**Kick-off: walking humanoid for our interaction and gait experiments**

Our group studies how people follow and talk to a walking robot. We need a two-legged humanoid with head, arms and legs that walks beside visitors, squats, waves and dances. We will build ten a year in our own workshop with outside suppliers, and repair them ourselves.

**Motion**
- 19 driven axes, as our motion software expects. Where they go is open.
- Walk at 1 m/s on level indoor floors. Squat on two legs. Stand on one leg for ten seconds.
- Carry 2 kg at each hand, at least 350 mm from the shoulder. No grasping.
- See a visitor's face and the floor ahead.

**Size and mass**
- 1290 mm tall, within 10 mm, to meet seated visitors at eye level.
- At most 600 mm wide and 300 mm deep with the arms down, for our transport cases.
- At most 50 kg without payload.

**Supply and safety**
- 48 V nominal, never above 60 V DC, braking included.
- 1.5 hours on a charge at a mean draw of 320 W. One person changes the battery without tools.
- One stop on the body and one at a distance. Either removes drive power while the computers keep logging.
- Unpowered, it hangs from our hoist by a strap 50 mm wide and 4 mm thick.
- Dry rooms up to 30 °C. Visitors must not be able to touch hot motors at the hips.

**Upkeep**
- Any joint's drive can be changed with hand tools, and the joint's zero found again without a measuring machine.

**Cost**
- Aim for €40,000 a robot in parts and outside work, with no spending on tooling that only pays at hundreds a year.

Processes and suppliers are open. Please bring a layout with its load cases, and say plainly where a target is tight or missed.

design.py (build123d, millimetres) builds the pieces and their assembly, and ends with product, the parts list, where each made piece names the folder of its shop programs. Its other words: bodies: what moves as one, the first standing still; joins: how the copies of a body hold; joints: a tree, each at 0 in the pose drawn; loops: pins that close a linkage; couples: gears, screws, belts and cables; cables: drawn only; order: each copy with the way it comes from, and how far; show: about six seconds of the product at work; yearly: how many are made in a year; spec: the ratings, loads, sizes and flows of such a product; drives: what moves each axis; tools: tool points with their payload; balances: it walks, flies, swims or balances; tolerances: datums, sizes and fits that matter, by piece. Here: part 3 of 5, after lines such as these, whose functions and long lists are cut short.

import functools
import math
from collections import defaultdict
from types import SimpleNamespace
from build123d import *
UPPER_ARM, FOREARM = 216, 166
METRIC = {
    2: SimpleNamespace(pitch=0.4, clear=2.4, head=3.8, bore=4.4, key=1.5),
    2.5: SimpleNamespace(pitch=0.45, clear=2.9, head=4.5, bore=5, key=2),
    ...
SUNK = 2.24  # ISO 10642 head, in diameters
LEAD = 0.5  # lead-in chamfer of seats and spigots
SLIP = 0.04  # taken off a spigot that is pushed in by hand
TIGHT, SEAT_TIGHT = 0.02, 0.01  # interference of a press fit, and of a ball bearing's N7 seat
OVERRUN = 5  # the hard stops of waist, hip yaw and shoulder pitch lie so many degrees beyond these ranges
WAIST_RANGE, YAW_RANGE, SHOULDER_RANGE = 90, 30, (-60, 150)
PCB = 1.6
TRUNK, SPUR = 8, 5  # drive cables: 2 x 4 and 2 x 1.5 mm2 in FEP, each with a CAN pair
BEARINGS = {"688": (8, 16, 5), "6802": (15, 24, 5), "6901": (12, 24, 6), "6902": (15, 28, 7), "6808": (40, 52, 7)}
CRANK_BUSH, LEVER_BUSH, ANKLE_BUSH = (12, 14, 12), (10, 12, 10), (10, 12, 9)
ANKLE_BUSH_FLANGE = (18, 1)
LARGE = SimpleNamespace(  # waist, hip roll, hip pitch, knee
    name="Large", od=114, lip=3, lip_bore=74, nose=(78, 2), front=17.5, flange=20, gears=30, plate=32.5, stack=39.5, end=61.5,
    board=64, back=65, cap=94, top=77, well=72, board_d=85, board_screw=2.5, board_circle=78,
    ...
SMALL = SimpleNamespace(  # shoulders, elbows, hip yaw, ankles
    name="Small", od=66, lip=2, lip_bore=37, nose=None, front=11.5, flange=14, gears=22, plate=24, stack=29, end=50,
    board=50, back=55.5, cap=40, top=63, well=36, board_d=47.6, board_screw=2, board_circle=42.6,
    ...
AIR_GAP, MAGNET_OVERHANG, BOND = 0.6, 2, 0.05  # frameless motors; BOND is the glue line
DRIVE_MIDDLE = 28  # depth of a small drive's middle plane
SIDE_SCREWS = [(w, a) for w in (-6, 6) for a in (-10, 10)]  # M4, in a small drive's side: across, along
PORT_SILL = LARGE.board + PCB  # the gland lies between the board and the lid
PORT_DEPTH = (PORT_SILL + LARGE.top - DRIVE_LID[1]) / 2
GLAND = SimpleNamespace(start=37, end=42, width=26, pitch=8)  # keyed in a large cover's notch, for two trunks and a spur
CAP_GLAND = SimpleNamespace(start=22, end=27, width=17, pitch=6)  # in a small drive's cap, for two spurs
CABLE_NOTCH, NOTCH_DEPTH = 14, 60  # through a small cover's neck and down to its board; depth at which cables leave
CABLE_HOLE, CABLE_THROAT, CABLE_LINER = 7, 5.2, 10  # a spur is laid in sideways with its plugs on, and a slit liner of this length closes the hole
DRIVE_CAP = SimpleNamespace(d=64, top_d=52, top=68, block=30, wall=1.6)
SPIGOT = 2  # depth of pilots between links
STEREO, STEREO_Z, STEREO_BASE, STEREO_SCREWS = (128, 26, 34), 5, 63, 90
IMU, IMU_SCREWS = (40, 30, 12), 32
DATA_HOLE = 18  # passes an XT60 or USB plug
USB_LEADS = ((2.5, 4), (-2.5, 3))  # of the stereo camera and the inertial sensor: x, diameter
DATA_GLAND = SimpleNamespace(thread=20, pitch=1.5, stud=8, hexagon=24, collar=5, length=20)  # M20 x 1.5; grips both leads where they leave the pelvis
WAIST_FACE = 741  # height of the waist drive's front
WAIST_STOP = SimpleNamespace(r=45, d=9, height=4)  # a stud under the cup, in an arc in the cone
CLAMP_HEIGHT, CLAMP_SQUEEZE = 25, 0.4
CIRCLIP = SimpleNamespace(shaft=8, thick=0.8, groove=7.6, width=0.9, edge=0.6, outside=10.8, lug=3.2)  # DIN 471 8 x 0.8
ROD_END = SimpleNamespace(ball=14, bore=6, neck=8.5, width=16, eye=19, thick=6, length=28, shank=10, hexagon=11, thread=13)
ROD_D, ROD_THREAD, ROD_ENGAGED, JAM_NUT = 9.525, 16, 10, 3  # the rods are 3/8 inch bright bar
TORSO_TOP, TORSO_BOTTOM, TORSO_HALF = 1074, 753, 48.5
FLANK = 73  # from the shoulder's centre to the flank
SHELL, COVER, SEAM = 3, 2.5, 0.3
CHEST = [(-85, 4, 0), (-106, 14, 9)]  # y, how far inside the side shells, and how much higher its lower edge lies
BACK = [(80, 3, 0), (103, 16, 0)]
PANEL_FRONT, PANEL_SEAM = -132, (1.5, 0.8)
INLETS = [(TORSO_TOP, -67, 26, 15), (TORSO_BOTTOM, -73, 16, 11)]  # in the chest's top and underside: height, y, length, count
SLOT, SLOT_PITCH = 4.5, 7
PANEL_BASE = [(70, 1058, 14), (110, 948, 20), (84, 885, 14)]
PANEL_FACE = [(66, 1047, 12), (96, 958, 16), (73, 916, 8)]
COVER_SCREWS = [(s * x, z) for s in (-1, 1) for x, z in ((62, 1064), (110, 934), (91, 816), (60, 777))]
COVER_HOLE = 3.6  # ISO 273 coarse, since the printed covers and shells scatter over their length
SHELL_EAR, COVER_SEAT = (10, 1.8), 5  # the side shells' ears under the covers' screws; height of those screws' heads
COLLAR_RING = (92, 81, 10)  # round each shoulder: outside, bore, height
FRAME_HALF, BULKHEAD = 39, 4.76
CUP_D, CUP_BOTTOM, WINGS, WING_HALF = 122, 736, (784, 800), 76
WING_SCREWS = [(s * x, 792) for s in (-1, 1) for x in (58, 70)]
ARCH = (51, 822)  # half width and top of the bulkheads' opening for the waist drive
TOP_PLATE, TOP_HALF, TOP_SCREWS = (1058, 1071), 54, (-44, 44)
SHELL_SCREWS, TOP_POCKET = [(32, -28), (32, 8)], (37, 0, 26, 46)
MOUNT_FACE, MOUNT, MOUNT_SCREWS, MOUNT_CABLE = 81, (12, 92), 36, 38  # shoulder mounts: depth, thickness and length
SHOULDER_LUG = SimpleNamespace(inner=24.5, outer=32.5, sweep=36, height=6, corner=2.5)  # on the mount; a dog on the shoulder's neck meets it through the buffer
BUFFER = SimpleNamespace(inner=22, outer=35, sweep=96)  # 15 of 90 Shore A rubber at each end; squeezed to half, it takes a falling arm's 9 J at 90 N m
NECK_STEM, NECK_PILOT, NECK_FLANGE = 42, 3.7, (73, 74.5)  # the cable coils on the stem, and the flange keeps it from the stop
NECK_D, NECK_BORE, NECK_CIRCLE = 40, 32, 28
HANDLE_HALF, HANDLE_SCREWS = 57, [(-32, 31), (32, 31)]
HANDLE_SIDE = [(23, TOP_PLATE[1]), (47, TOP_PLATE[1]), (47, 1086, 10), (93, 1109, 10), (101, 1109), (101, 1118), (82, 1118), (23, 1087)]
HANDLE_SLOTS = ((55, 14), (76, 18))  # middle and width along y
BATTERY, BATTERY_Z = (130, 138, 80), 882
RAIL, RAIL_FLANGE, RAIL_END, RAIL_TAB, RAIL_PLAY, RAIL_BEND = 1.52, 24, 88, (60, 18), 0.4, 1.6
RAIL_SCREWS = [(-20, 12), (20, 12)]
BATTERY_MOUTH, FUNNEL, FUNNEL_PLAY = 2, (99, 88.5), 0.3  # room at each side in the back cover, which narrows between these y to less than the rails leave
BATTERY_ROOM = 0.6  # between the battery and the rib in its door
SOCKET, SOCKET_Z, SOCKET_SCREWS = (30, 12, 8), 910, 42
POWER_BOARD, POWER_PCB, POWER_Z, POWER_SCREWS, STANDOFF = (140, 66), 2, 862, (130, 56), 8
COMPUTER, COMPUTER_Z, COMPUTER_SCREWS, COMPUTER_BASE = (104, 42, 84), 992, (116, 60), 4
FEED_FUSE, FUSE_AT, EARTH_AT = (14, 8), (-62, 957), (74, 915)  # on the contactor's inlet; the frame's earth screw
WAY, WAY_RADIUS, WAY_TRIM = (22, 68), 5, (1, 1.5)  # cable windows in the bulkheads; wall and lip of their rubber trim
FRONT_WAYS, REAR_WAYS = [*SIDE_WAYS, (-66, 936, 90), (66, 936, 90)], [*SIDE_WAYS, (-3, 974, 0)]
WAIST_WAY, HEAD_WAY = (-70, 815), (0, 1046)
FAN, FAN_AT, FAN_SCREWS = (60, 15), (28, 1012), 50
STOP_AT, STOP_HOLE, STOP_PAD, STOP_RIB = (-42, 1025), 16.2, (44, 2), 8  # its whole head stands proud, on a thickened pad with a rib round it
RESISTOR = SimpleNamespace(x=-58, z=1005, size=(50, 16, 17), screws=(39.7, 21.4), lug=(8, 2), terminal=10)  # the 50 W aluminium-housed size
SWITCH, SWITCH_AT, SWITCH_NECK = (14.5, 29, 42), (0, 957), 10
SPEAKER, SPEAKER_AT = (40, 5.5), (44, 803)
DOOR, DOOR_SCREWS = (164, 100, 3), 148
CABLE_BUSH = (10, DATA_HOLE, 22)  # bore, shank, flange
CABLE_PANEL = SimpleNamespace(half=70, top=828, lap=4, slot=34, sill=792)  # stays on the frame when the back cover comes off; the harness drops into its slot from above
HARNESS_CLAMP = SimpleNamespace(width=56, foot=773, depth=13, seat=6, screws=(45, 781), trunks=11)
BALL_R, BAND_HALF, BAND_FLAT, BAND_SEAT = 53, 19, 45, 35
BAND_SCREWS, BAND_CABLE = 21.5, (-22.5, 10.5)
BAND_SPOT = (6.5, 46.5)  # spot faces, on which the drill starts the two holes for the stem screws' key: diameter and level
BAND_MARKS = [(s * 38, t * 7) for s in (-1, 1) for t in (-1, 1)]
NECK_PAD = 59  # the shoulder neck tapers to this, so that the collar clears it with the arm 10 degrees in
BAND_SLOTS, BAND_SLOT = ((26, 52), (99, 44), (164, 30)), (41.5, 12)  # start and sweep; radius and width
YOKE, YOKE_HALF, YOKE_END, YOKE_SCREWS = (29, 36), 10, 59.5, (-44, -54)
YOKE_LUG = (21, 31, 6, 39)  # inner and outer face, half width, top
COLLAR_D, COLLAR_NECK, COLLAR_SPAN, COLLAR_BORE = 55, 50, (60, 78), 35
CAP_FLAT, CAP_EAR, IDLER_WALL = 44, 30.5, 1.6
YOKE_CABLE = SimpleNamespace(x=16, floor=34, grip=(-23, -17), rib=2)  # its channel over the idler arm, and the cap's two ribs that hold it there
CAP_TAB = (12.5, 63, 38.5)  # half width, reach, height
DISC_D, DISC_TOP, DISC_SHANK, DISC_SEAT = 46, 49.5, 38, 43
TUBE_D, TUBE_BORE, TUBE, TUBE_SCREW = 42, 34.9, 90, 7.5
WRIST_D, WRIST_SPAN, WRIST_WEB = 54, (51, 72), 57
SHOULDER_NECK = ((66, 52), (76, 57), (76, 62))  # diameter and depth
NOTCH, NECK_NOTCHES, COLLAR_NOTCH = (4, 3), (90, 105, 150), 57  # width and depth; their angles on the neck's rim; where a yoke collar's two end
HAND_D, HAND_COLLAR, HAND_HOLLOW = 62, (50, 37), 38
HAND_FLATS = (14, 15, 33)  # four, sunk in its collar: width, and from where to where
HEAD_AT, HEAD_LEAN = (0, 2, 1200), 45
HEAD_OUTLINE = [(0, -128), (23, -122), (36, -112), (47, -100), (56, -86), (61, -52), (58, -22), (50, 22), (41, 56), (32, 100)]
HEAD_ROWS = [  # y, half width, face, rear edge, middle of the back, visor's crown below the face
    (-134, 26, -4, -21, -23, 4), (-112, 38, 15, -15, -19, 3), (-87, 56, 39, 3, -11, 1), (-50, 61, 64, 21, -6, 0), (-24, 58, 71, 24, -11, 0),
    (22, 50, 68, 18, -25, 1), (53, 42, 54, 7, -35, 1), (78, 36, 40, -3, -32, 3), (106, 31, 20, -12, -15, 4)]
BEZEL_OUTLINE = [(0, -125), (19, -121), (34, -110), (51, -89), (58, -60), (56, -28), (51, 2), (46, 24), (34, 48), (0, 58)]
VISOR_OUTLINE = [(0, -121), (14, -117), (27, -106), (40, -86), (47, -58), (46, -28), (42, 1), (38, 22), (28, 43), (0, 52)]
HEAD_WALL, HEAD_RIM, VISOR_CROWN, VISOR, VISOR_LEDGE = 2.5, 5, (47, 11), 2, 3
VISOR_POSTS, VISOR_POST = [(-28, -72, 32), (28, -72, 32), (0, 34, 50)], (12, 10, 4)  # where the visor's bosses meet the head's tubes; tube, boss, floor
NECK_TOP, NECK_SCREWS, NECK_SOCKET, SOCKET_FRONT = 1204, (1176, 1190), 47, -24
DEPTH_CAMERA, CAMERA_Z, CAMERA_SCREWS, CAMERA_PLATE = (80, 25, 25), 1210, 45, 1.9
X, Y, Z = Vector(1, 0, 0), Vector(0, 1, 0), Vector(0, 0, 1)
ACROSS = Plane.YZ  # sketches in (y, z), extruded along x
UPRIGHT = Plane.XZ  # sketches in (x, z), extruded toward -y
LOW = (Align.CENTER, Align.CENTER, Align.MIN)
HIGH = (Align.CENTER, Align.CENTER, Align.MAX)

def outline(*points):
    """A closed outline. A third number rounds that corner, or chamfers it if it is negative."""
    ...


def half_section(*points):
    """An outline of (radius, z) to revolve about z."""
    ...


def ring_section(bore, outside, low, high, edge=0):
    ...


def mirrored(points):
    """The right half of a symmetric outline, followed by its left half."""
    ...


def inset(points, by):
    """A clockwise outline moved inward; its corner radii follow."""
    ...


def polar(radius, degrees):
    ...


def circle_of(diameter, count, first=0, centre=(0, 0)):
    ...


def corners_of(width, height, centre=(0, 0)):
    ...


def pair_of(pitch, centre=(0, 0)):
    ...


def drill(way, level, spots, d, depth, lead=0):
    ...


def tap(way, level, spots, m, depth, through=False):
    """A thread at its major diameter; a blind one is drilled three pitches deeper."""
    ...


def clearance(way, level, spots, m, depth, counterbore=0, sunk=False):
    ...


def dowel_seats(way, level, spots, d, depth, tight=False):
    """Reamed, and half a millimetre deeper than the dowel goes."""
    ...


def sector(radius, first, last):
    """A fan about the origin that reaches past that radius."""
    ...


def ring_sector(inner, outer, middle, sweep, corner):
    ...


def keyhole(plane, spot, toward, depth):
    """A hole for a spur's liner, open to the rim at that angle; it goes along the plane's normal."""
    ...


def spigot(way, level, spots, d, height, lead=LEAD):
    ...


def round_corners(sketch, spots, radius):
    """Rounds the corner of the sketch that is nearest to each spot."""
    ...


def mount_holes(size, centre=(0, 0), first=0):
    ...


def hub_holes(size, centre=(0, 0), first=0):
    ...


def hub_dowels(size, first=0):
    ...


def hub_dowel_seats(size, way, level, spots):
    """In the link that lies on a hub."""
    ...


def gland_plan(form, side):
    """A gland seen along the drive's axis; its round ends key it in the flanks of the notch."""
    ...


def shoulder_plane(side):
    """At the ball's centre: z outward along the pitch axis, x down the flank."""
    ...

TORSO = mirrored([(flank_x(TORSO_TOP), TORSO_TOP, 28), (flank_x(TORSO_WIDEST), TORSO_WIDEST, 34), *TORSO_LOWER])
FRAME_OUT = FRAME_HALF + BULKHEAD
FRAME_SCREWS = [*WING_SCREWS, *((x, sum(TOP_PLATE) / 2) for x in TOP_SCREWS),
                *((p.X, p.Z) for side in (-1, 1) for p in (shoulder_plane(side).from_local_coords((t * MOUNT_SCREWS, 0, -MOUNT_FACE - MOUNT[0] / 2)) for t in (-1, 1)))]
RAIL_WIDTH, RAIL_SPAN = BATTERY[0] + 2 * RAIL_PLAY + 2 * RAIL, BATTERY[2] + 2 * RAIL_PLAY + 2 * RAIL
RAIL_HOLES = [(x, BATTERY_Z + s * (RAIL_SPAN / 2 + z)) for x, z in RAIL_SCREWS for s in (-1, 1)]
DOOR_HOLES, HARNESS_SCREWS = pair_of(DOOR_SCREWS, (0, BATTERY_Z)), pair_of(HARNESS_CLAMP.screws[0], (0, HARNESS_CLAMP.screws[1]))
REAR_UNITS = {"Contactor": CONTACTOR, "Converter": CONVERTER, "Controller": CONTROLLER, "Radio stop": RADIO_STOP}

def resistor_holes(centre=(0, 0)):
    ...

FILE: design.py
def torso_ring(y, by, points=TORSO):
    return UPRIGHT.offset(-y) * outline(*inset(points, by))


def make_waist_cup():
    with BuildPart() as cup:
        spigot(-Z, WINGS[1], [(0, 0)], CUP_D, WINGS[1] - CUP_BOTTOM)
        with BuildSketch(Plane.XY.offset(WINGS[0])) as wings:
            Rectangle(2 * WING_HALF, 2 * FRAME_HALF)
            Circle(CUP_D / 2)
            round_corners(wings, corners_of(2 * ARCH[0] - 8, 2 * FRAME_HALF), 7)
        extrude(amount=WINGS[1] - WINGS[0])
        drill(Z, WINGS[1], [(0, 0)], LARGE.od + 0.4, WINGS[1] - WAIST_FACE, lead=LEAD)
        drill(Z, WAIST_FACE, [(0, 0)], LARGE.nose[0], WAIST_FACE - CUP_BOTTOM, lead=LEAD)
        clearance(-Z, CUP_BOTTOM, mount_holes(LARGE, first=30), 5, WAIST_FACE - CUP_BOTTOM, sunk=True)
        spigot(-Z, CUP_BOTTOM, [(WAIST_STOP.r, 0)], WAIST_STOP.d, WAIST_STOP.height)
        for side in (-1, 1):
            tap(Y * side, side * FRAME_HALF, WING_SCREWS, 5, 8.5)
    return cup.part


def way_place(y, x, z, turn):
    return Location(UPRIGHT.offset(-y)) * Pos(x, z) * Rot(Z=turn)

def bulkhead(y, ways):
    """The outline that both bulkheads share, standing astride the waist drive."""
    extrude(torso_ring(y, SHELL + 1), BULKHEAD, Y)
    extrude(UPRIGHT.offset(-y) * outline(*mirrored([(ARCH[0], ARCH[1], 8), (ARCH[0], TORSO_BOTTOM - 5)])), BULKHEAD, Y, mode=Mode.SUBTRACT)
    with Locations((0, y, TORSO_BOTTOM + 16)):
        Box(4 * WING_HALF, 4 * BULKHEAD, 30, align=HIGH, mode=Mode.SUBTRACT)
    for x, z, turn in ways:
        window(y, x, z, *(WAY[::-1] if turn else WAY), WAY_RADIUS)
    drill(-Y, y, [WAIST_WAY], CABLE_BUSH[1], BULKHEAD)
    clearance(-Y, y, FRAME_SCREWS, 5, BULKHEAD)
    tap(-Y, y, COVER_SCREWS, 3, BULKHEAD, through=True)


def window(y, x, z, width, height, radius=5):
    corners = mirrored([(width / 2, height / 2, radius), (width / 2, -height / 2, radius)])
    extrude(UPRIGHT.offset(-y) * Pos(x, z) * outline(*corners), BULKHEAD, Y, mode=Mode.SUBTRACT)


def make_front_bulkhead():
    y = -FRAME_OUT
    with BuildPart() as plate:
        bulkhead(y, FRONT_WAYS)
        window(y, 0, POWER_Z + 3, 108, 52)
        window(y, 0, SOCKET_Z, SOCKET[0] + 0.6, SOCKET[1] + 0.6, 2)
        drill(-Y, y, [HEAD_WAY], CABLE_BUSH[1], BULKHEAD)
        tap(-Y, y, RAIL_HOLES + corners_of(*COMPUTER_SCREWS, (0, COMPUTER_Z)) + [EARTH_AT], 4, BULKHEAD, through=True)
        tap(-Y, y, corners_of(*POWER_SCREWS, (0, POWER_Z)) + pair_of(SOCKET_SCREWS, (0, SOCKET_Z)), 3, BULKHEAD, through=True)
    return plate.part


def make_rear_bulkhead():
    y = FRAME_HALF
    with BuildPart() as plate:
        bulkhead(y, REAR_WAYS)
        window(y, 0, BATTERY_Z, RAIL_WIDTH + 0.8, RAIL_SPAN + 0.4, 2)
        tap(-Y, y, [spot for unit in REAR_UNITS.values() for spot in pair_of(unit.screws, (unit.x, unit.z))], 4, BULKHEAD, through=True)
        tap(-Y, y, resistor_holes((RESISTOR.x, RESISTOR.z)), 3, BULKHEAD, through=True)
    return plate.part


def make_top_plate():
    low, high = TOP_PLATE
    with BuildPart() as plate:
        with Locations((0, 0, low)):
            Box(2 * TOP_HALF, 2 * FRAME_HALF, high - low, align=LOW)
        drill(Z, high, [(0, 0)], NECK_D, SPIGOT, lead=LEAD)
        drill(Z, high, [(0, 0)], 16, high - low)
        with BuildSketch(Plane.XY.offset(low)):
            with Locations(*pair_of(2 * TOP_POCKET[0], (0, TOP_POCKET[1]))):
                RectangleRounded(*TOP_POCKET[2:], 7)
        extrude(amount=high - low - 5, mode=Mode.SUBTRACT)
        clearance(-Z, low, circle_of(NECK_CIRCLE, 4, 45), 4, high - low)
        clearance(-Z, low, HANDLE_SCREWS, 6, high - low)
        tap(Z, high, [(s * x, y) for x, y in SHELL_SCREWS for s in (-1, 1)], 3, high - low, through=True)
        for side in (-1, 1):
            tap(Y * side, side * FRAME_HALF, [(x, (low + high) / 2) for x in TOP_SCREWS], 5, 8.5)
    return plate.part


SHOULDER_FACE = MOUNT_FACE + SMALL.hub_up


def shoulder_lug():
    lug = SHOULDER_LUG
    return ring_sector(lug.inner, lug.outer, 180, lug.sweep, lug.corner)


def make_shoulder_mount():
    thick, length = MOUNT
    with BuildPart() as mount:
        with Locations((0, 0, -MOUNT_FACE)):
            Box(length, 2 * FRAME_HALF, thick, align=HIGH)
        extrude(Plane.XY.offset(-MOUNT_FACE) * shoulder_lug(), SHOULDER_LUG.height, Z)
        drill(-Z, -MOUNT_FACE - thick, [(0, 0)], SMALL.od, MOUNT_FACE + thick - SHOULDER_FACE, lead=LEAD)
        drill(Z, -MOUNT_FACE, [(0, 0)], NECK_STEM + 1, thick)
        clearance(Z, -MOUNT_FACE, mount_holes(SMALL, first=45), 4, SMALL.hub_up, sunk=True)
        keyhole(Plane.XY.offset(-MOUNT_FACE), (MOUNT_CABLE, 0), 0, -thick)
        for side in (-1, 1):
            tap(Y * side, side * FRAME_HALF, pair_of(2 * MOUNT_SCREWS, (0, -MOUNT_FACE - thick / 2)), 5, 8.5)
    return mount.part


def make_stop_buffer():
    """Lies on the mount, z = 0, round the lug."""
    with BuildPart() as buffer:
        with BuildSketch():
            add(ring_sector(BUFFER.inner, BUFFER.outer, 180, BUFFER.sweep, SHOULDER_LUG.corner))
            add(shoulder_lug(), mode=Mode.SUBTRACT)
        extrude(amount=SHOULDER_LUG.height)
    return buffer.part


def make_handle():
    with BuildPart() as handle:
        extrude(ACROSS * outline(*HANDLE_SIDE), HANDLE_HALF, both=True)
        with BuildSketch(Plane.XY.offset(TOP_PLATE[1])):
            for y, width in HANDLE_SLOTS:
                with Locations((0, y)):
                    RectangleRounded(2 * HANDLE_HALF - 16, width, 6.5)
        extrude(amount=60, mode=Mode.SUBTRACT)
        tap(-Z, TOP_PLATE[1], HANDLE_SCREWS, 6, 14)
    return handle.part


def make_neck():
    foot, r = TOP_PLATE[1] - SPIGOT, (NECK_D - SLIP) / 2
    with BuildPart() as neck:
        revolve(half_section((8, foot), (r, foot, -LEAD), (r, NECK_TOP, -LEAD), (NECK_BORE / 2, NECK_TOP, -LEAD), (NECK_BORE / 2, foot + 14), (8, foot + 14)), Axis.Z)
        tap(-Z, foot, circle_of(NECK_CIRCLE, 4, 45), 4, 10.2)
        tap(-Y, -r, [(0, z) for z in NECK_SCREWS], 4, r - NECK_BORE / 2 + 0.5, through=True)
    return neck.part


def make_battery_rail():
    """Its underside is z = 0; the tab hangs at the front."""
    bend, start, half = RAIL_BEND, RAIL + RAIL_BEND - FRAME_HALF, RAIL_WIDTH / 2
    with BuildPart() as rail:
        channel = mirrored([(half - RAIL, RAIL, bend), (half - RAIL, RAIL_FLANGE), (half, RAIL_FLANGE), (half, 0, bend + RAIL)])
        extrude(UPRIGHT.offset(-start) * outline(*channel), RAIL_END - start, Y)
        tab = outline((start + 1, RAIL), (-FRAME_HALF, RAIL, bend + RAIL), (-FRAME_HALF, -RAIL_TAB[1]), (RAIL - FRAME_HALF, -RAIL_TAB[1]), (RAIL - FRAME_HALF, 0, bend), (start + 1, 0))
        extrude(ACROSS * tab, RAIL_TAB[0] / 2, both=True)
        clearance(-Y, -FRAME_HALF, [(x, -z) for x, z in RAIL_SCREWS], 4, RAIL)
    return rail.part


@functools.cache
def side_shell():
    """The left one."""
    outside, bore, height = COLLAR_RING
    with BuildPart() as shell:
        extrude(torso_ring(-TORSO_HALF, 0), 2 * TORSO_HALF, Y)
        with Locations(shoulder_plane(1).offset(-FLANK - 1)):
            Cylinder(outside / 2, height + 1, align=LOW)
        fillet(shell.edges().filter_by(GeomType.CIRCLE).filter_by(lambda e: abs(e.radius - outside / 2) < 0.01).sort_by(Axis.X)[-1], 2.5)
        extrude(torso_ring(-TORSO_HALF, SHELL), 2 * TORSO_HALF, Y, mode=Mode.SUBTRACT)
        for side in (-1, 1):
            with BuildSketch(UPRIGHT.offset(side * FRAME_OUT)):
                with Locations(*((x + 20, z) for x, z in COVER_SCREWS if x > 0)):
                    SlotCenterToCenter(40, SHELL_EAR[0])
                add(outline(*inset(TORSO, 1)), mode=Mode.INTERSECT)
            extrude(amount=side * SHELL_EAR[1])
        drill(Y, TORSO_HALF, COVER_SCREWS, COVER_HOLE, 2 * TORSO_HALF)
        with Locations(shoulder_plane(1).offset(-FLANK)):
            Cylinder(bore / 2, 3 * height, mode=Mode.SUBTRACT)
        split(bisect_by=Plane.YZ.offset(SEAM / 2))
        drill(-Z, CUP_BOTTOM, [(0, 0)], CUP_D + 1, WINGS[0] - CUP_BOTTOM)
        drill(Z, TORSO_TOP + 1, [(0, 0)], NECK_D + 0.6, 2 * SHELL)
        with Locations((0, HANDLE_SIDE[0][0] - SEAM, TORSO_TOP)):
            Box(2 * (HANDLE_HALF + SEAM), TORSO_HALF, 4 * SHELL, align=(Align.CENTER, Align.MIN, Align.CENTER), mode=Mode.SUBTRACT)
        clearance(Z, TORSO_TOP, SHELL_SCREWS, 3, SHELL)
    return shell.part


def make_left_side_shell():
    return side_shell()


def make_right_side_shell():
    return mirror(side_shell(), Plane.YZ)


def cover_body(rows, wall=0.0):
    """The outside of the chest or back cover, or with a wall the room inside it."""
    side = math.copysign(1, rows[0][0])
    (crease, first, _), (face, second, rise) = rows
    start = side * (TORSO_HALF + SEAM - bool(wall))
    raised = [(x, max(z, TORSO_BOTTOM + rise), radius) for x, z, radius in TORSO]
    rings = torso_ring(start, wall), torso_ring(crease - side * wall * 0.3, first + wall), torso_ring(face - side * wall, second + wall * 0.6, raised)
    return Solid.make_loft([ring.outer_wire() for ring in rings], ruled=True)


def torso_cover(rows):
    """Shell, lip and screw bosses; the lip goes inside the side shells."""
    side, solid = int(math.copysign(1, rows[0][0])), cover_body(rows)
    edge = side * (TORSO_HALF + SEAM)
    with BuildPart() as bosses:
        spigot(Y * side, side * (FRAME_OUT + SHELL_EAR[1]), COVER_SCREWS, 9.5, TORSO_HALF + 1 - FRAME_OUT - SHELL_EAR[1], 0)
    with BuildPart() as tubes:
        spigot(Y * side, edge, COVER_SCREWS, 9.5, 70, 0)
        add(solid, mode=Mode.INTERSECT)
    with BuildPart() as cover:
        add(solid)
        fillet(cover.edges().group_by(Axis.Y)[-(side > 0)], 4)
        add(cover_body(rows, COVER), mode=Mode.SUBTRACT)
        extrude(torso_ring(edge, 1) - torso_ring(edge, SHELL + SEAM + 2), 2, Y * side)
        extrude(torso_ring(edge, SHELL + SEAM) - torso_ring(edge, SHELL + SEAM + 2), 3, Y * -side)
        add([bosses.part, tubes.part])
        drill(-Z, CUP_BOTTOM, [(0, 0)], CUP_D + 1, WINGS[1] - CUP_BOTTOM)
        drill(Y * side, side * 140, COVER_SCREWS, COVER_HOLE, 140 - FRAME_OUT)
        drill(Y * side, side * 140, COVER_SCREWS, METRIC[3].bore, 140 - FRAME_OUT - COVER_SEAT)
    return cover.part


def make_chest_cover():
    face, base, top = CHEST[1][0], mirrored(PANEL_BASE), mirrored(PANEL_FACE)
    with BuildPart() as panel:
        loft([torso_ring(face + 1, 0, base), torso_ring(PANEL_FRONT, 0, top)], ruled=True)
        fillet(panel.edges().group_by(Axis.Y)[0], 4)
    with BuildPart() as cover:
        add(torso_cover(CHEST))
        add(panel.part)
        loft([torso_ring(face + COVER + 0.5, COVER + 1, base), torso_ring(PANEL_FRONT + COVER, COVER, top)], ruled=True, mode=Mode.SUBTRACT)
        extrude(torso_ring(face, -PANEL_SEAM[0], base) - torso_ring(face, 0, base), PANEL_SEAM[1], Y, mode=Mode.SUBTRACT)
        drill(-Y, PANEL_FRONT, COVER_SCREWS, METRIC[3].bore, 60)
        for z, y, length, count in INLETS:  # all the fan's air comes in here, over the computer and the power board
            with BuildSketch(Plane.XY.offset(z)):
                with Locations((0, y)):
                    with GridLocations(SLOT_PITCH, 0, count, 1):
                        SlotOverall(length, SLOT, rotation=90)
            extrude(amount=9, both=True, mode=Mode.SUBTRACT)
    return cover.part


def panel_room(by):
    """All that belongs to the cable panel, and so much more."""
    return Pos(0, 0, CABLE_PANEL.top + by) * Box(2 * (CABLE_PANEL.half + by), 4 * BACK[1][0], CABLE_PANEL.top - CUP_BOTTOM, align=HIGH)


def make_back_cover():
    face = BACK[1][0]
    inside, (pad, thick) = face - COVER, STOP_PAD
    opening = lambda y, by: UPRIGHT.offset(-y) * Pos(0, BATTERY_Z) * outline(*mirrored([(BATTERY[0] / 2 + by, s * (BATTERY[2] / 2 + by), 3) for s in (1, -1)]))
    shell = torso_cover(BACK) - panel_room(SEAM)
    with BuildPart() as cover:
        add(shell)
        extrude(opening(inside, BATTERY_MOUTH + COVER), inside - FUNNEL[1], -Y)
        extrude(opening(face, BATTERY_MOUTH), face - FUNNEL[0], -Y, mode=Mode.SUBTRACT)
        loft([opening(FUNNEL[0], BATTERY_MOUTH), opening(FUNNEL[1], FUNNEL_PLAY)], ruled=True, mode=Mode.SUBTRACT)
        spigot(-Y, inside, [STOP_AT], pad, STOP_RIB, 0)
        drill(-Y, inside - STOP_RIB, [STOP_AT], pad - 2 * COVER, STOP_RIB - thick)
        drill(Y, face, [STOP_AT], STOP_HOLE, COVER + thick)
        spigot(-Y, inside, DOOR_HOLES, 11, 7, 0)
        drill(Y, face, DOOR_HOLES, 5, COVER + 7)
        drill(Y, face, [SWITCH_AT], SWITCH_NECK + 0.4, COVER)
        clearance(Y, face, corners_of(FAN_SCREWS, FAN_SCREWS, FAN_AT), 4, COVER)
        with BuildSketch(UPRIGHT.offset(-face)):
            for k in range(-3, 4):  # the fan's outlet
                with Locations((FAN_AT[0], FAN_AT[1] + SLOT_PITCH * k)):
                    SlotOverall(2 * math.sqrt(27**2 - (SLOT_PITCH * k) ** 2), SLOT)
        extrude(amount=COVER, mode=Mode.SUBTRACT)
    return cover.part


def make_cable_panel():
    """The foot of the back, with the loudspeaker; its lap lies under the back cover's edge."""
    face, p = BACK[1][0], CABLE_PANEL
    inside, shell = face - COVER, torso_cover(BACK) & panel_room(0)
    with BuildPart() as panel:
        add(shell)
        extrude(ACROSS * outline((inside, p.top - p.lap), (inside, p.top), (inside - SEAM, p.top), (inside - SEAM, p.top + p.lap), (inside - SEAM - 2, p.top + p.lap), (inside - SEAM - 2, p.top - p.lap)), p.half - p.lap, both=True)
        spigot(-Y, inside, HARNESS_SCREWS, 11, 7, 0)
        spigot(-Y, inside, [SPEAKER_AT], SPEAKER[0] + 4.4, 3, 0)
        drill(-Y, inside - 3, [SPEAKER_AT], SPEAKER[0] + 0.4, 3, lead=LEAD)
        drill(-Y, inside, [SPEAKER_AT], SPEAKER[0] - 5, 1)
        drill(Y, face, [SPEAKER_AT] + circle_of(14, 6, 0, SPEAKER_AT) + circle_of(26, 12, 0, SPEAKER_AT), 4, COVER)
        drill(Y, face, HARNESS_SCREWS, 5, COVER + 7)
        extrude(UPRIGHT.offset(-face) * outline(*mirrored([(p.slot / 2, p.top + 2 * p.lap), (p.slot / 2, p.sill, 2)])), 3 * COVER, -Y, mode=Mode.SUBTRACT)
    return panel.part


def make_harness_clamp():
    """A hood over the panel's slot; its foot squeezes both trunks and both USB leads on the panel."""
    face, p, c = BACK[1][0], CABLE_PANEL, HARNESS_CLAMP
    with BuildPart() as clamp:
        extrude(UPRIGHT.offset(-face) * outline(*mirrored([(c.width / 2, p.top, 5), (c.width / 2, c.foot, 5)])), c.depth, Y)
        fillet(clamp.edges().group_by(Axis.Y)[-1], 2)
        extrude(UPRIGHT.offset(-face) * outline(*mirrored([(c.width / 2 - COVER, p.top - COVER, COVER), (c.width / 2 - COVER, p.sill - 2, COVER)])), c.depth - COVER, Y, mode=Mode.SUBTRACT)
        with BuildSketch(Plane.XY.offset(c.foot)):
            for x, d in ((-c.trunks, TRUNK), *USB_LEADS, (c.trunks, TRUNK)):
                with Locations((x, face)):
                    SlotOverall(2 * (d - CLAMP_SQUEEZE), d, rotation=90)
        extrude(amount=p.sill - c.foot, mode=Mode.SUBTRACT)
        clearance(Y, face + c.depth, HARNESS_SCREWS, 4, c.depth, counterbore=c.depth - c.seat)
    return clamp.part


def make_battery_door():
    (width, height, thick), face = DOOR, BACK[1][0]
    with BuildPart() as door:
        with BuildSketch(UPRIGHT.offset(-face)):
            with Locations((0, BATTERY_Z)):
                RectangleRounded(width, height, 10)
        extrude(amount=-thick)
        fillet(door.edges().group_by(Axis.Y)[-1], 1.5)
        with BuildSketch(UPRIGHT.offset(-face)):  # this rib enters the opening and holds the battery in its socket
            with Locations((0, BATTERY_Z)):
                RectangleRounded(BATTERY[0] + 3.2, BATTERY[2] + 3.2, 2.6)
                RectangleRounded(BATTERY[0] - 8, BATTERY[2] - 8, 3, mode=Mode.SUBTRACT)
        extrude(amount=face - BATTERY[1] + FRAME_HALF - BATTERY_ROOM)
        clearance(Y, face + thick, DOOR_HOLES, 4, thick)
    return door.part


def make_power_board():
    with BuildPart() as board:
        with BuildSketch():
            RectangleRounded(*POWER_BOARD, 3)
        extrude(amount=POWER_PCB)
        drill(Z, POWER_PCB, corners_of(*POWER_SCREWS), 3.2, POWER_PCB)
    return board.part


# ---------------------------------------------------------------- Arms
BAND_PILOT = 16
BAND_CABLES = [(BAND_CABLE[0], s * BAND_CABLE[1]) for s in (-1, 1)]  # one for a left arm, one for a right


def make_joint_band():
    with BuildPart() as band:
        Sphere(BALL_R)
        Box(3 * BALL_R, 3 * BALL_R, 2 * BAND_HALF, mode=Mode.INTERSECT)
        for side in (-1, 1):
            drill(Z * side, side * BAND_HALF, [(0, 0)], SMALL.od, BAND_HALF, lead=LEAD)
        with Locations((0, -BAND_FLAT, 0)):
            Box(2 * BALL_R, BALL_R, 2 * BALL_R, align=(Align.CENTER, Align.MAX, Align.CENTER), mode=Mode.SUBTRACT)
        with BuildSketch():
            for start, sweep in BAND_SLOTS:
                SlotArc(Edge.make_circle(BAND_SLOT[0], start_angle=start, end_angle=start + sweep), BAND_SLOT[1])
            for side in (-1, 1):  # room for the heads of the two stem screws, and for the cable
                add(outline(*((side * x, y, 4.2) for x, y in ((13.5, -BAND_SEAT), (33.5, -BAND_SEAT), (33.5, -19), (13.5, -19)))))
        extrude(amount=BAND_HALF, both=True, mode=Mode.SUBTRACT)
        drill(-Y, -BAND_FLAT, [(0, 0)], BAND_PILOT, SPIGOT + 0.5, lead=LEAD)
        drill(-Y, -BAND_FLAT, pair_of(2 * BAND_SCREWS), METRIC[5].clear, BAND_FLAT + BALL_R)  # and on through the far side, for the key
        drill(Y, BALL_R, pair_of(2 * BAND_SCREWS), BAND_SPOT[0], BALL_R - BAND_SPOT[1])
        for x, z in BAND_CABLES:
            keyhole(UPRIGHT.offset(BAND_FLAT), (x, z), math.copysign(90, z), BAND_SEAT - BAND_FLAT)
        drill(X, BALL_R, BAND_MARKS, 4, BALL_R - 33.5)
        clearance(X, BALL_R, SIDE_SCREWS, 4, BALL_R - SMALL.od / 2 + 2, counterbore=BALL_R - 38.5)
    return band.part


def notches(radius, angles, end):
    """In a rim round y, from the band's flat to that depth."""
    with BuildSketch() as slots:
        for angle in angles:
            with Locations(polar(radius, angle)):
                SlotOverall(2 * NOTCH[1], NOTCH[0], rotation=angle)
    extrude(UPRIGHT.offset(BAND_FLAT) * slots.sketch, end - BAND_FLAT, -Y, mode=Mode.SUBTRACT)


@functools.cache
def shoulder_neck():
    """The left one. The band's centre is the origin; the neck lies toward -y, and the stop's dog hangs under its flange."""
    (pad, start), (disc, middle), (_, end), (over, under) = *SHOULDER_NECK, NECK_FLANGE
    stem, pilot, flange, rim = NECK_STEM / 2, (BAND_PILOT - SLIP) / 2, SHOULDER_LUG.outer, MOUNT_FACE + NECK_PILOT
    back, forward = (abs(limit) + OVERRUN + BUFFER.sweep / 2 for limit in SHOULDER_RANGE)
    with BuildSketch() as dog:
        add(sector(flange, 180 + back, 540 - forward))
        Circle(flange, mode=Mode.INTERSECT)
        Circle(stem)
        round_corners(dog, [polar(stem, 180 + back), polar(stem, 180 - forward)], SHOULDER_LUG.corner)
    with BuildPart() as neck:
        revolve(outline((0, SPIGOT - BAND_FLAT), (pilot, SPIGOT - BAND_FLAT, -LEAD), (pilot, -BAND_FLAT), (NECK_PAD / 2, -BAND_FLAT), (pad / 2, -start), (disc / 2, -middle), (disc / 2, -end, -LEAD), (stem, -end),
                        (stem, -over), (flange, -over), (flange, -under), (stem, -under), (stem, -rim), (SMALL.hub / 2, -rim, -LEAD), (SMALL.hub / 2, -MOUNT_FACE), (0, -MOUNT_FACE)), Axis.Y)
        extrude(UPRIGHT.offset(under) * dog.sketch, SHOULDER_LUG.height, -Y)
        with Locations(*((0, -start, s * (BAND_HALF + 19.5)) for s in (-1, 1))):
            Box(disc, BAND_FLAT, 40, align=(Align.CENTER, Align.MIN, Align.CENTER), mode=Mode.SUBTRACT)
        clearance(Y, -BAND_FLAT, hub_holes(SMALL, first=22.5), 3, MOUNT_FACE - BAND_FLAT, counterbore=MOUNT_FACE - BAND_FLAT - 7)
        tap(Y, -BAND_FLAT, pair_of(2 * BAND_SCREWS), 5, 11.5)
        keyhole(UPRIGHT.offset(BAND_FLAT), BAND_CABLES[0], -90, end - BAND_FLAT)
        notches(disc / 2, NECK_NOTCHES, end)
        hub_dowel_seats(SMALL, -Y, -MOUNT_FACE, hub_dowels(SMALL, first=-SMALL.hub_dowel_angle))
    return neck.part


def make_shoulder_neck():
    return shoulder_neck()


def make_right_shoulder_neck():
    return mirror(shoulder_neck(), Plane.XY)


def tube_screws(way, across, level, d):
    """Two countersunk screws into the tube, from opposite sides."""
    for side in (-1, 1):
        spot = [(0, level)] if way == Z else [(level, 0)]
        drill(way * side, side * across, spot, METRIC[3].clear, across - d / 2 + 0.2, lead=(SUNK * 3 - METRIC[3].clear) / 2 + 0.2)


def make_forearm_collar():
    r, (top, bottom), pilot = WRIST_D / 2, WRIST_SPAN, (BAND_PILOT - SLIP) / 2
    bore = (TUBE_D + BOND) / 2
    with BuildPart() as collar:
        revolve(outline((0, SPIGOT - BAND_FLAT), (pilot, SPIGOT - BAND_FLAT, -LEAD), (pilot, -BAND_FLAT), (r, -BAND_FLAT), (r, -bottom, -1), (bore, -bottom, -LEAD), (bore, -WRIST_WEB), (0, -WRIST_WEB)), Axis.Y)
        with Locations(*((0, -top, s * (BAND_HALF + 19.5)) for s in (-1, 1))):
            Box(2 * WRIST_D, BAND_FLAT, 40, align=(Align.CENTER, Align.MIN, Align.CENTER), mode=Mode.SUBTRACT)
        tap(Y, -BAND_FLAT, pair_of(2 * BAND_SCREWS), 5, 11.2)
        tube_screws(Z, r, -WRIST_WEB - TUBE_SCREW, TUBE_D)
    return collar.part


TUBE_START = (UPPER_ARM - TUBE) / 2


def make_yoke_collar():
    (top, bottom), (inner, outer, half, tip), neck = COLLAR_SPAN, YOKE_LUG, COLLAR_NECK / 2
    bore = (TUBE_D + BOND) / 2
    with BuildPart() as collar:
        revolve(outline((COLLAR_BORE / 2, -top), (COLLAR_D / 2, -top), (COLLAR_D / 2, -bottom, -1), (bore, -bottom, -LEAD), (bore, -TUBE_START), (COLLAR_BORE / 2, -TUBE_START)), Axis.Y)
        with BuildSketch(UPRIGHT.offset(top)) as section:
            Circle(neck)
            Rectangle(2 * half - SLIP, 2 * outer)
            round_corners(section, corners_of(2 * half, 2 * neck - 1), 5)
            Circle(COLLAR_BORE / 2, mode=Mode.SUBTRACT)
        extrude(amount=BAND_FLAT - top)
        extrude(outline(*mirrored([(neck + 2, 0), (neck + 2, -50), (17.5, -BALL_R - 1, 10)])), COLLAR_D, both=True, mode=Mode.SUBTRACT)  # saddle round the ball
        with BuildSketch(UPRIGHT.offset(top)):
            with Locations((0, (inner + outer) / 2), (0, -(inner + outer) / 2)):
                Rectangle(2 * half - SLIP, outer - inner)
        extrude(amount=tip - top)
        revolve(outline((COLLAR_D / 2, -top), (outer + 2, -top), (outer + 2, -YOKE_END), (COLLAR_D / 2, -YOKE_END)), Axis.Y, mode=Mode.SUBTRACT)
        drill(Y, -tip, corners_of(19, 35), 8, top - tip + 2.5)  # cable ways, open to the bore, which passes a plug
        for side in (-1, 1):
            tap(Z * side, side * outer, [(0, y) for y in YOKE_SCREWS], 4, outer - COLLAR_BORE / 2 + 1, through=True)
            drill(X * side, side * neck, [(-56, -8), (-56, 8)], 4.5, 3.5)
            with BuildSketch(ACROSS.offset(side * neck)):
                with Locations((-BAND_FLAT, 0)):
                    SlotOverall(2 * (COLLAR_NOTCH - BAND_FLAT), NOTCH[0])
            extrude(amount=-side * NOTCH[1], mode=Mode.SUBTRACT)
        tube_screws(X, COLLAR_D / 2, -TUBE_START - TUBE_SCREW, TUBE_D)
    return collar.part


def yoke_arm(radius, ear=False):
    with BuildSketch(Plane.XY.offset(YOKE[0])) as face:
        Circle(radius)
        with Locations((0, (YOKE_HALF - YOKE_END) / 2)):
            SlotCenterToCenter(YOKE_END - YOKE_HALF, 2 * YOKE_HALF, rotation=90)
        round_corners(face, pair_of(2 * YOKE_HALF, (0, -radius)), 6)
        if ear:
            with Locations((0, CAP_EAR)):
                Circle(4.5)
            round_corners(face, pair_of(9, (0, radius)), 5)
    return face.sketch


def keyed_end():
    """The groove that keys an arm on the collar's lug, and its two screws."""
    low, high = YOKE
    extrude(Plane.XY.offset(low) * outline(*mirrored([(YOKE_LUG[2], 4 - YOKE_LUG[3], 3.5), (YOKE_LUG[2], -YOKE_END - 5)])), YOKE_LUG[1] - low, Z, mode=Mode.SUBTRACT)
    clearance(Z, high, [(0, y) for y in YOKE_SCREWS], 4, high - low, sunk=True)


def make_drive_arm():
    low, high = YOKE
    with BuildPart() as arm:
        extrude(yoke_arm(DISC_D / 2 - 1), high - low, Z)
        keyed_end()
        drill(-Z, low, [(0, 0)], SMALL.hub, DRIVE_MIDDLE + SMALL.hub_up - low, lead=LEAD)
        drill(Z, high, [(0, 0)], BAND_PILOT, high - low, lead=LEAD)
        clearance(Z, high, hub_holes(SMALL), 3, high - low)
        dowel_seats(-Z, DRIVE_MIDDLE + SMALL.hub_up, hub_dowels(SMALL), SMALL.hub_dowel[0], high - low)
    return arm.part


def make_idler_arm():
    (low, high), outside = YOKE, BEARINGS["6808"][1]
    with BuildPart() as arm:
        extrude(yoke_arm(outside / 2 + 3, ear=True), high - low, Z)
        keyed_end()
        drill(-Z, low, [(0, 0)], outside - SEAT_TIGHT, SMALL.top - DRIVE_MIDDLE - low, lead=LEAD)
        drill(Z, high, [(0, 0)], outside - 3, high - low)
        tap(Z, high, [(0, CAP_EAR)], 3, high - low, through=True)
        with Locations((YOKE_CABLE.x, 0, YOKE_CABLE.floor)):
            Box(CABLE_HOLE, YOKE_END, high - low, align=(Align.CENTER, Align.MAX, Align.MIN), mode=Mode.SUBTRACT)
    return arm.part


def make_hub_disc():
    pilot, under = (BAND_PILOT - SLIP) / 2, CAP_FLAT + 0.2
    with BuildPart() as disc:
        revolve(half_section((0, YOKE[1] - SPIGOT), (pilot, YOKE[1] - SPIGOT, -LEAD), (pilot, YOKE[1]), (DISC_SHANK / 2, YOKE[1], -LEAD), (DISC_SHANK / 2, under), (DISC_D / 2, under), (DISC_D / 2, DISC_TOP, 1.5), (0, DISC_TOP)), Axis.Z)
        clearance(Z, DISC_TOP, hub_holes(SMALL), 3, DISC_TOP - YOKE[1], counterbore=DISC_TOP - DISC_SEAT)
    return disc.part


def ball_cap(wall):
    """What both caps share: the dome, and the tab over the yoke's arm."""
    (half, reach, height), rim = CAP_TAB, BAND_HALF + 1
    with BuildPart() as tab:
        with BuildSketch(Plane.XY.offset(YOKE[0] - 1)):
            with Locations((0, -reach / 2)):
                SlotOverall(reach, 2 * half, rotation=90)
        extrude(amount=height - YOKE[0] + 1)
        fillet(tab.edges().group_by(Axis.Z)[-1], 4)
    with BuildPart() as room:
        Sphere(BALL_R - wall)
        split(bisect_by=Plane.XY.offset(CAP_FLAT - wall), keep=Keep.BOTTOM)
    with BuildPart() as cap:
        Sphere(BALL_R)
        with Locations((0, 0, rim)):
            Box(3 * BALL_R, 3 * BALL_R, CAP_FLAT - rim, align=LOW, mode=Mode.INTERSECT)
        add(tab.part)
        add(room.part, mode=Mode.SUBTRACT)
        with BuildSketch():
            with Locations((0, -(YOKE_END + SEAM) / 2)):
                SlotOverall(YOKE_END + SEAM, 2 * (YOKE_HALF + SEAM), rotation=90)
        extrude(amount=YOKE[1] + SEAM, mode=Mode.SUBTRACT)
        with Locations((0, -BALL_R, rim)):
            Box(32, 40, 2 * (YOKE[0] - 1 - rim), mode=Mode.SUBTRACT)  # the cable passes here
        with Locations((0, -COLLAR_SPAN[0] + 5, 0)):
            Box(2 * YOKE_LUG[2] + 1, 11, 2 * YOKE_LUG[1] + 1, mode=Mode.SUBTRACT)
    return cap.part


def make_drive_side_cap():
    with BuildPart() as cap:
        add(ball_cap(COVER))
        spigot(Z, YOKE[1] + 0.1, [(0, 0)], DISC_SHANK + 5, CAP_FLAT - YOKE[1] - 0.1, 0)
        drill(Z, CAP_FLAT, [(0, 0)], DISC_SHANK + 0.5, CAP_FLAT, lead=LEAD)
    return cap.part


def make_idler_side_cap():
    way, (first, last) = YOKE_CABLE, YOKE_CABLE.grip
    with BuildPart() as ribs:
        with Locations(*((way.x + s * (SPUR - CLAMP_SQUEEZE + way.rib) / 2, (first + last) / 2, YOKE[1] + SEAM) for s in (-1, 1))):
            Box(way.rib, last - first, CAP_FLAT - YOKE[1] - 1, align=LOW)
        Sphere(BALL_R - 1, mode=Mode.INTERSECT)
    with BuildPart() as cap:
        add(ball_cap(IDLER_WALL))
        add(ribs.part)
        revolve(half_section((0, CAP_FLAT - 1), (DISC_D / 2, CAP_FLAT - 1), (DISC_D / 2, DISC_TOP, 1.5), (0, DISC_TOP)), Axis.Z)
        drill(-Z, CAP_FLAT - COVER - 1, [(0, 0)], DISC_D - 2 * COVER, DISC_TOP - CAP_FLAT + 1)
        drill(Z, DISC_TOP, [(0, 0)], 3, COVER)
        spigot(Z, YOKE[1], [(0, CAP_EAR)], 9, 4, 0)
        clearance(Z, DISC_TOP, [(0, CAP_EAR)], 3, DISC_TOP - YOKE[1], counterbore=DISC_TOP - YOKE[1] - 2)
    return cap.part

def make_arm_tube():
    with BuildPart() as tube:
        revolve(half_section((TUBE_BORE / 2, 0), (TUBE_D / 2, 0, -LEAD), (TUBE_D / 2, TUBE, -LEAD), (TUBE_BORE / 2, TUBE)), Axis.Z)
        for side in (-1, 1):
            tap(X * side, side * TUBE_D / 2, [(0, TUBE_SCREW)], 3, (TUBE_D - TUBE_BORE) / 2 + 1, through=True)
            tap(Y * side, side * TUBE_D / 2, [(0, TUBE - TUBE_SCREW)], 3, (TUBE_D - TUBE_BORE) / 2 + 1, through=True)
    return tube.part


def make_hand():
    """The ball's centre is the origin; the arm lies toward +y."""
    (collar, top), socket = HAND_COLLAR, FOREARM - WRIST_WEB - TUBE
    with BuildPart() as hand:
        Sphere(HAND_D / 2, rotation=(90, 0, 0))
        revolve(outline((0, 0), (collar / 2, 0), (collar / 2, top, 1.5), (0, top)), Axis.Y)
        drill(Y, top, [(0, 0)], TUBE_D + 0.3, top - socket, lead=LEAD)
        revolve(outline((0, 5 - HAND_D / 2), (HAND_HOLLOW / 2, 5 - HAND_D / 2, 18), (HAND_HOLLOW / 2, top), (0, top)), Axis.Y, mode=Mode.SUBTRACT)
        with BuildSketch(UPRIGHT.offset(-HAND_FLATS[2])):
            with PolarLocations(collar / 2 - 1, 4, 45):
                Rectangle(collar / 4, HAND_FLATS[0], align=(Align.MIN, Align.CENTER))
        extrude(amount=HAND_FLATS[2] - HAND_FLATS[1], mode=Mode.SUBTRACT)
        tube_screws(X, collar / 2, socket + TUBE_SCREW, TUBE_D)
    return hand.part


# ---------------------------------------------------------------- Head
FACE = Plane(Location(HEAD_AT, (HEAD_LEAN, 0, 0)))
HEAD_SPAN = 66


def bow(y, half, middle, rise):
    """A parabola across the head, from -half to half."""
    return Edge.make_bezier((-half, y, middle + rise), (0, y, middle - rise), (half, y, middle + rise))


def head_slab(top, back=None, visor=False):
    """Lofted from chin to crest; top and back move its two faces inward."""
    sections = []
    for k, (y, half, face, rear, middle, sink) in enumerate(HEAD_ROWS):
        before, after = HEAD_ROWS[max(k - 1, 0)], HEAD_ROWS[min(k + 1, len(HEAD_ROWS) - 1)]
        steep = [math.hypot(1, (after[i] - before[i]) / (after[0] - before[0])) for i in (2, 4)]
        span, high = HEAD_SPAN if back is None else half + 7, face - top * steep[0] - sink * visor
        drop = VISOR_CROWN[1] * (span / VISOR_CROWN[0]) ** 2 if visor else 0.5
        low = -90 if back is None else min(middle + back * steep[1], high - drop - 3)
        rise = 1 if back is None else min((rear - middle + back) * (span / half) ** 2, high - drop - low - 2)
        upper, lower = bow(y, span, high, -drop), bow(y, span, low, rise)
        sections.append(FACE * Wire([upper, Edge.make_line(upper @ 1, lower @ 1), lower.reversed(), Edge.make_line(lower @ 0, upper @ 0)]))
    return Solid.make_loft(sections)


def head_prism(by):
    """The shield's outline, so far inside its rim."""
    half = [Vector(*p) for p in HEAD_OUTLINE]
    edge = Edge.make_spline([Vector(-p.X, p.Y) for p in reversed(half[1:])] + half)
    points = [edge @ (k / 40) + (edge % (k / 40)).rotate(Axis.Z, 90) * by for k in range(41)]
    with BuildSketch(FACE.offset(-90)) as shield:
        with BuildLine():
            Spline(*points)
            Polyline(points[0], points[0] + Y * 9, points[-1] + Y * 9, points[-1])
        make_face()
        split(bisect_by=Plane.XZ.offset(by + 1 - HEAD_OUTLINE[-1][1]))
        fillet(shield.vertices().group_by(Axis.Y)[-1], 7 - by)
    return Solid.extrude(shield.sketch.face(), FACE.z_dir * 200)


def face_height(y):
    (y0, _, z0, *_), (y1, _, z1, *_) = next(pair for pair in zip(HEAD_ROWS, HEAD_ROWS[1:]) if y <= pair[1][0])
    return z0 + (z1 - z0) * (y - y0) / (y1 - y0)


def teardrop(half, by, height):
    """A closed curve round the visor, so far inside those points; height gives its z at x and y."""
    flat = Edge.make_spline([Vector(*p) for p in half + [(-x, y) for x, y in reversed(half[1:-1])]], periodic=True)
    points = [flat @ (k / 28) + (flat % (k / 28)).rotate(Axis.Z, 90) * by for k in range(28)]
    return Edge.make_spline([FACE.from_local_coords((p.X, p.Y, height(p.X, p.Y))) for p in points], periodic=True, parameters=list(range(29)))


def visor_prism(by):
    return Solid.extrude(Face(Wire([teardrop(VISOR_OUTLINE, by, lambda x, y: -80)])), FACE.z_dir * 190)


def bezel_dish():
    """The funnel from the head's rim down to the visor's edge."""
    visor_edge = lambda x, y: face_height(y) - 1 - VISOR_CROWN[1] * (x / VISOR_CROWN[0]) ** 2
    rings = [teardrop(BEZEL_OUTLINE, 0, lambda x, y: 100), teardrop(BEZEL_OUTLINE, 0, lambda x, y: face_height(y) + 1), teardrop(VISOR_OUTLINE, 0, visor_edge), teardrop(VISOR_OUTLINE, 0, lambda x, y: -60)]
    walls = [Face.make_surface_from_curves(a, b) for a, b in zip(rings, rings[1:])]
    return Solid(Shell([Face(Wire([rings[0]])), *walls, Face(Wire([rings[-1]]))])).fix()


def make_head_shell():
    with BuildPart() as solid:
        add(head_slab(0, 0))
        add(head_prism(0), mode=Mode.INTERSECT)
    with BuildPart() as room:
        add(head_slab(HEAD_RIM, HEAD_WALL, visor=True))
        add(head_prism(HEAD_WALL), mode=Mode.INTERSECT)
    with BuildPart() as bezel:
        add(bezel_dish())
        add(head_slab(VISOR + 0.1, visor=True), mode=Mode.SUBTRACT)
    with BuildPart() as socket:
        spigot(-Z, NECK_TOP + 3, [(0, 0)], NECK_SOCKET, 70, 0)
        with Locations((0, SOCKET_FRONT, NECK_SCREWS[1] + 6)):
            Box(22, 10, 40, align=(Align.CENTER, Align.MIN, Align.MAX))
        for x, y, z in VISOR_POSTS:
            with Locations(FACE.location * Pos(x, y, z)):
                Cylinder(VISOR_POST[0] / 2, 120, align=HIGH)
        add(head_slab(1, HEAD_WALL / 2), mode=Mode.INTERSECT)
    with BuildPart() as head:
        add(solid.part)
        add(room.part, mode=Mode.SUBTRACT)
        add(bezel.part, mode=Mode.SUBTRACT)
        add(visor_prism(VISOR_LEDGE) - head_slab(HEAD_RIM + 1, visor=True), mode=Mode.SUBTRACT)
        add(socket.part)
        drill(-Z, TORSO_TOP, [(0, 0)], NECK_D + 0.4, NECK_TOP - TORSO_TOP)
        drill(Z, NECK_TOP + 4, [(0, -4)], 16, 5)
        clearance(-Y, SOCKET_FRONT, [(0, z) for z in NECK_SCREWS], 4, 6)
        for x, y, z in VISOR_POSTS:
            with Locations(FACE):
                clearance(-Z, z - 120, [(x, y)], 4, 120)
                drill(-Z, z - 120, [(x, y)], 8.5, 120 - VISOR_POST[2])
    return head.part


def make_visor():
    with BuildPart() as bosses:
        for x, y, z in VISOR_POSTS:
            with Locations(FACE):
                spigot(Z, z, [(x, y)], VISOR_POST[1], 30, 0)
                drill(-Z, z, [(x, y)], 5 + BOND, 7)
        add(head_slab(VISOR / 2, visor=True), mode=Mode.INTERSECT)
    with BuildPart() as visor:
        add(head_slab(0, visor=True))
        add(visor_prism(SEAM), mode=Mode.INTERSECT)
        add(head_slab(VISOR, visor=True), mode=Mode.SUBTRACT)
        add(bosses.part)
    return visor.part


def make_camera_plate():
    with BuildPart() as plate:
        points = [(CAMERA_SCREWS / 2 + 6, CAMERA_Z + 9, 3), (CAMERA_SCREWS / 2 + 6, CAMERA_Z - 7, 3), (10, NECK_SCREWS[1] + 3, 3), (10, NECK_SCREWS[0] - 7, 3)]
        extrude(UPRIGHT.offset(-SOCKET_FRONT) * outline(*mirrored(points)), CAMERA_PLATE, -Y)
        clearance(Y, SOCKET_FRONT, [(0, z) for z in NECK_SCREWS], 4, CAMERA_PLATE)
        clearance(Y, SOCKET_FRONT, pair_of(CAMERA_SCREWS, (0, CAMERA_Z)), 3, CAMERA_PLATE)
        with BuildSketch(UPRIGHT.offset(-SOCKET_FRONT)):  # passes a USB-C plug with its grip
            with Locations((0, CAMERA_Z + 1)):
                SlotOverall(15, 9)
        extrude(amount=CAMERA_PLATE, mode=Mode.SUBTRACT)
    return plate.part


# ---------------------------------------------------------------- Bought parts
def make_screw(kind, m, length):
    t = METRIC[m]
    with BuildPart() as screw:
        if kind == "ISO10642":
            head, top = [(m / 2, -(SUNK - 1) * m / 2), (SUNK * m / 2, 0)], 0
        elif kind == "ISO7380":
            head, top = [(m / 2, 0), (0.95 * m, 0), (0.95 * m, 0.1 * m), (0.75 * m, 0.38 * m), (0.42 * m, 0.55 * m)], 0.55 * m
        else:
            head, top = [(m / 2, 0), (t.head / 2, 0), (t.head / 2, m, -0.08 * m)], m
        revolve(half_section((0, -length), (m / 2, -length, -0.1 * m), *head, (0, top)), Axis.Z)
        with BuildSketch(Plane.XY.offset(top)):
            RegularPolygon((t.key if kind == "ISO4762" else METRIC[m].key * 0.8) / 2, 6, major_radius=False)
        extrude(amount=-0.42 * m, mode=Mode.SUBTRACT)
    return screw.part


def make_ring(bore, outside, length, edge=0.0):
    """Dowels, bushes, washers and inserts; it stands on z = 0."""
    with BuildPart() as ring:
        revolve(half_section((bore / 2, 0), (outside / 2, 0, -edge), (outside / 2, length, -edge), (bore / 2, length)), Axis.Z)
    return ring.part


def make_insert():
    with BuildPart() as insert:
        revolve(ring_section(4, 5, -6, 0), Axis.Z)
    return insert.part


def make_flanged_bush():
    (bore, outside, length), (flange, thick) = ANKLE_BUSH, ANKLE_BUSH_FLANGE
    with BuildPart() as bush:
        revolve(half_section((bore / 2, thick), (flange / 2, thick), (flange / 2, 0), (outside / 2, 0), (outside / 2, thick - length, -0.3), (bore / 2, thick - length)), Axis.Z)
    return bush.part


def make_data_gland():
    """The plate's face is z = 0."""
    g = DATA_GLAND
    with BuildPart() as gland:
        revolve(half_section((DATA_HOLE / 2 - 2, -g.stud), (g.thread / 2, -g.stud, -LEAD), (g.thread / 2, 0), (g.hexagon / 2 - 0.5, 0), (g.hexagon / 2 - 0.5, g.length, 5), (0, g.length), (0, g.collar), (DATA_HOLE / 2 - 2, g.collar)), Axis.Z)
        with BuildSketch(Plane.XY, Plane.XY.offset(g.length / 2 - 1)):
            RegularPolygon(g.hexagon / 2, 6, major_radius=False)
            Circle(g.thread / 2 - 1, mode=Mode.SUBTRACT)
        extrude(amount=g.collar)
        for x, d in USB_LEADS:
            drill(Z, g.length, [(x, 0)], d, g.length)
    return gland.part


def make_cable_bush():
    bore, shank, flange = (d / 2 for d in CABLE_BUSH)
    with BuildPart() as bush:
        revolve(half_section((bore, 1.5, 0.5), (flange, 1.5), (flange, 0), (shank, 0), (shank, -8, -LEAD), (bore, -8)), Axis.Z)
    return bush.part


def make_port_gland():
    """Lies in a large cover's notch; it is slit, and closes round the cables behind their plugs."""
    with BuildPart() as gland:
        extrude(Plane.XY.offset(-PORT_SILL) * gland_plan(GLAND, 1), 2 * (PORT_DEPTH - PORT_SILL), -Z)
        drill(X, GLAND.end, [(0, -PORT_DEPTH)], SPUR, GLAND.end)
        drill(X, GLAND.end, pair_of(2 * GLAND.pitch, (0, -PORT_DEPTH)), TRUNK, GLAND.end)
    return gland.part


def make_cap_gland():
    """The same for the notch in a small drive's cap; its foot closes the cover's channel."""
    with BuildPart() as gland:
        extrude(Plane.XY.offset(-SMALL.back) * gland_plan(CAP_GLAND, -1), DRIVE_CAP.top - DRIVE_CAP.wall - SMALL.back, -Z)
        with Locations((-CAP_GLAND.start, 0, -SMALL.back)):
            Box(CAP_GLAND.end - CAP_GLAND.start, CABLE_NOTCH, SMALL.back - SMALL.board - PCB, align=(Align.MAX, Align.CENTER, Align.MIN))
        drill(-X, -CAP_GLAND.end, pair_of(CAP_GLAND.pitch, (0, -NOTCH_DEPTH)), SPUR, CAP_GLAND.end)
    return gland.part


def make_feed_fuse():
    """Stands on the contactor's inlet, z = 0."""
    side, height = FEED_FUSE
    with BuildPart() as fuse:
        Box(side, side, height, align=LOW)
        clearance(Z, height, [(0, 0)], 5, height)
    return fuse.part


def make_window_trim():
    """The bulkhead lies under z = 0."""
    wall, lip = WAY_TRIM
    with BuildPart() as trim:
        for by, top, thick in ((lip, wall, wall), (0, 0, BULKHEAD), (lip, -BULKHEAD, wall)):
            with BuildSketch(Plane.XY.offset(top)):
                RectangleRounded(WAY[0] + 2 * by, WAY[1] + 2 * by, WAY_RADIUS + by)
                RectangleRounded(WAY[0] - 2 * wall, WAY[1] - 2 * wall, WAY_RADIUS - wall, mode=Mode.SUBTRACT)
            extrude(amount=-thick)
    return trim.part


def make_circlip():
    """Stands on z = 0, open toward +x."""
    c = CIRCLIP
    with BuildPart() as clip:
        with BuildSketch():
            Circle(c.outside / 2)
            with Locations(*(polar(c.groove / 2 + c.lug / 2, s * 26) for s in (-1, 1))):
                Circle(c.lug / 2 - 0.1)
                Circle(0.6, mode=Mode.SUBTRACT)
            Circle(c.groove / 2, mode=Mode.SUBTRACT)
            Rectangle(c.outside, 1.2, align=(Align.MIN, Align.CENTER), mode=Mode.SUBTRACT)
        extrude(amount=c.thick)
    return clip.part


def make_jam_nut():
    with BuildPart() as nut:
        with BuildSketch():
            RegularPolygon(5, 6, major_radius=False)
            Circle(3, mode=Mode.SUBTRACT)
        extrude(amount=JAM_NUT)
    return nut.part


def make_rod_eye():
    """The ball's bore lies along x, the shank points up."""
    e = ROD_END
    with BuildPart() as eye:
        Cylinder(e.eye / 2, e.thick, rotation=(0, 90, 0))
        revolve(half_section((0, e.ball / 2), (e.thick / 2 - 0.2, e.ball / 2), (e.thick / 2 - 0.2, e.eye / 2), (e.shank / 2, e.length - e.thread), (e.shank / 2, e.length), (0, e.length)), Axis.Z)
        with BuildSketch(Plane.XY.offset(e.length)):
            RegularPolygon(e.hexagon / 2, 6, major_radius=False, rotation=30)
        extrude(amount=-5)
        drill(Z, e.length, [(0, 0)], e.bore, e.thread)
        Sphere(e.ball / 2 + 0.02, rotation=(0, 90, 0), mode=Mode.SUBTRACT)
    return eye.part


def make_rod_ball():
    e = ROD_END
    with BuildPart() as ball:
        Sphere(e.ball / 2, rotation=(0, 90, 0))
        Cylinder(e.neck / 2, e.width, rotation=(0, 90, 0))
        Cylinder(e.bore / 2, e.width, rotation=(0, 90, 0), mode=Mode.SUBTRACT)
    return ball.part


def make_standoff():
    with BuildPart() as standoff:
        with BuildSketch():
            RegularPolygon(2.75, 6, major_radius=False)
        extrude(amount=STANDOFF)
        Cylinder(1.5, 6, align=HIGH)
        drill(Z, STANDOFF, [(0, 0)], 3, 6)
    return standoff.part


def make_thumb_screw():
    """DIN 464 M4 x 10."""
    with BuildPart() as screw:
        revolve(half_section((0, -10), (2, -10, -0.4), (2, 0), (4, 0), (4, 6), (8, 6, -0.4), (8, 9.5, -0.4), (0, 9.5)), Axis.Z)
    return screw.part


def make_stereo_camera():
    """Its back is y = 0."""
    width, depth, height = STEREO
    with BuildPart() as camera:
        Box(width, depth, height, align=(Align.CENTER, Align.MAX, Align.CENTER))
        chamfer(camera.edges().filter_by(Axis.X).group_by(Axis.Y)[0], 2.5)
        drill(-Y, -depth, pair_of(STEREO_BASE), 25, 1.5)
        spigot(-Y, 1.5 - depth, pair_of(STEREO_BASE), 21, 1)
        drill(Y, 0, pair_of(STEREO_SCREWS), 4, 10)
        drill(Y, 0, [(0, 0)], 9, 6)
    return camera.part


def make_depth_camera():
    width, depth, height = DEPTH_CAMERA
    with BuildPart() as camera:
        with BuildSketch(UPRIGHT):
            SlotOverall(width, height)
        extrude(amount=depth)
        drill(-Y, -depth, [(x, 0) for x in (-28, -15, 4, 29)], 9, 1)
        drill(Y, 0, pair_of(CAMERA_SCREWS), 3, 6)
        drill(Y, 0, [(0, 1)], 8, 5)
    return camera.part


def make_imu():
    with BuildPart() as imu:
        Box(IMU[0], IMU[1], 3, align=LOW)
        Box(IMU[0] - 16, IMU[1], IMU[2], align=LOW)
        clearance(Z, 3, pair_of(IMU_SCREWS), 3, 3)
    return imu.part
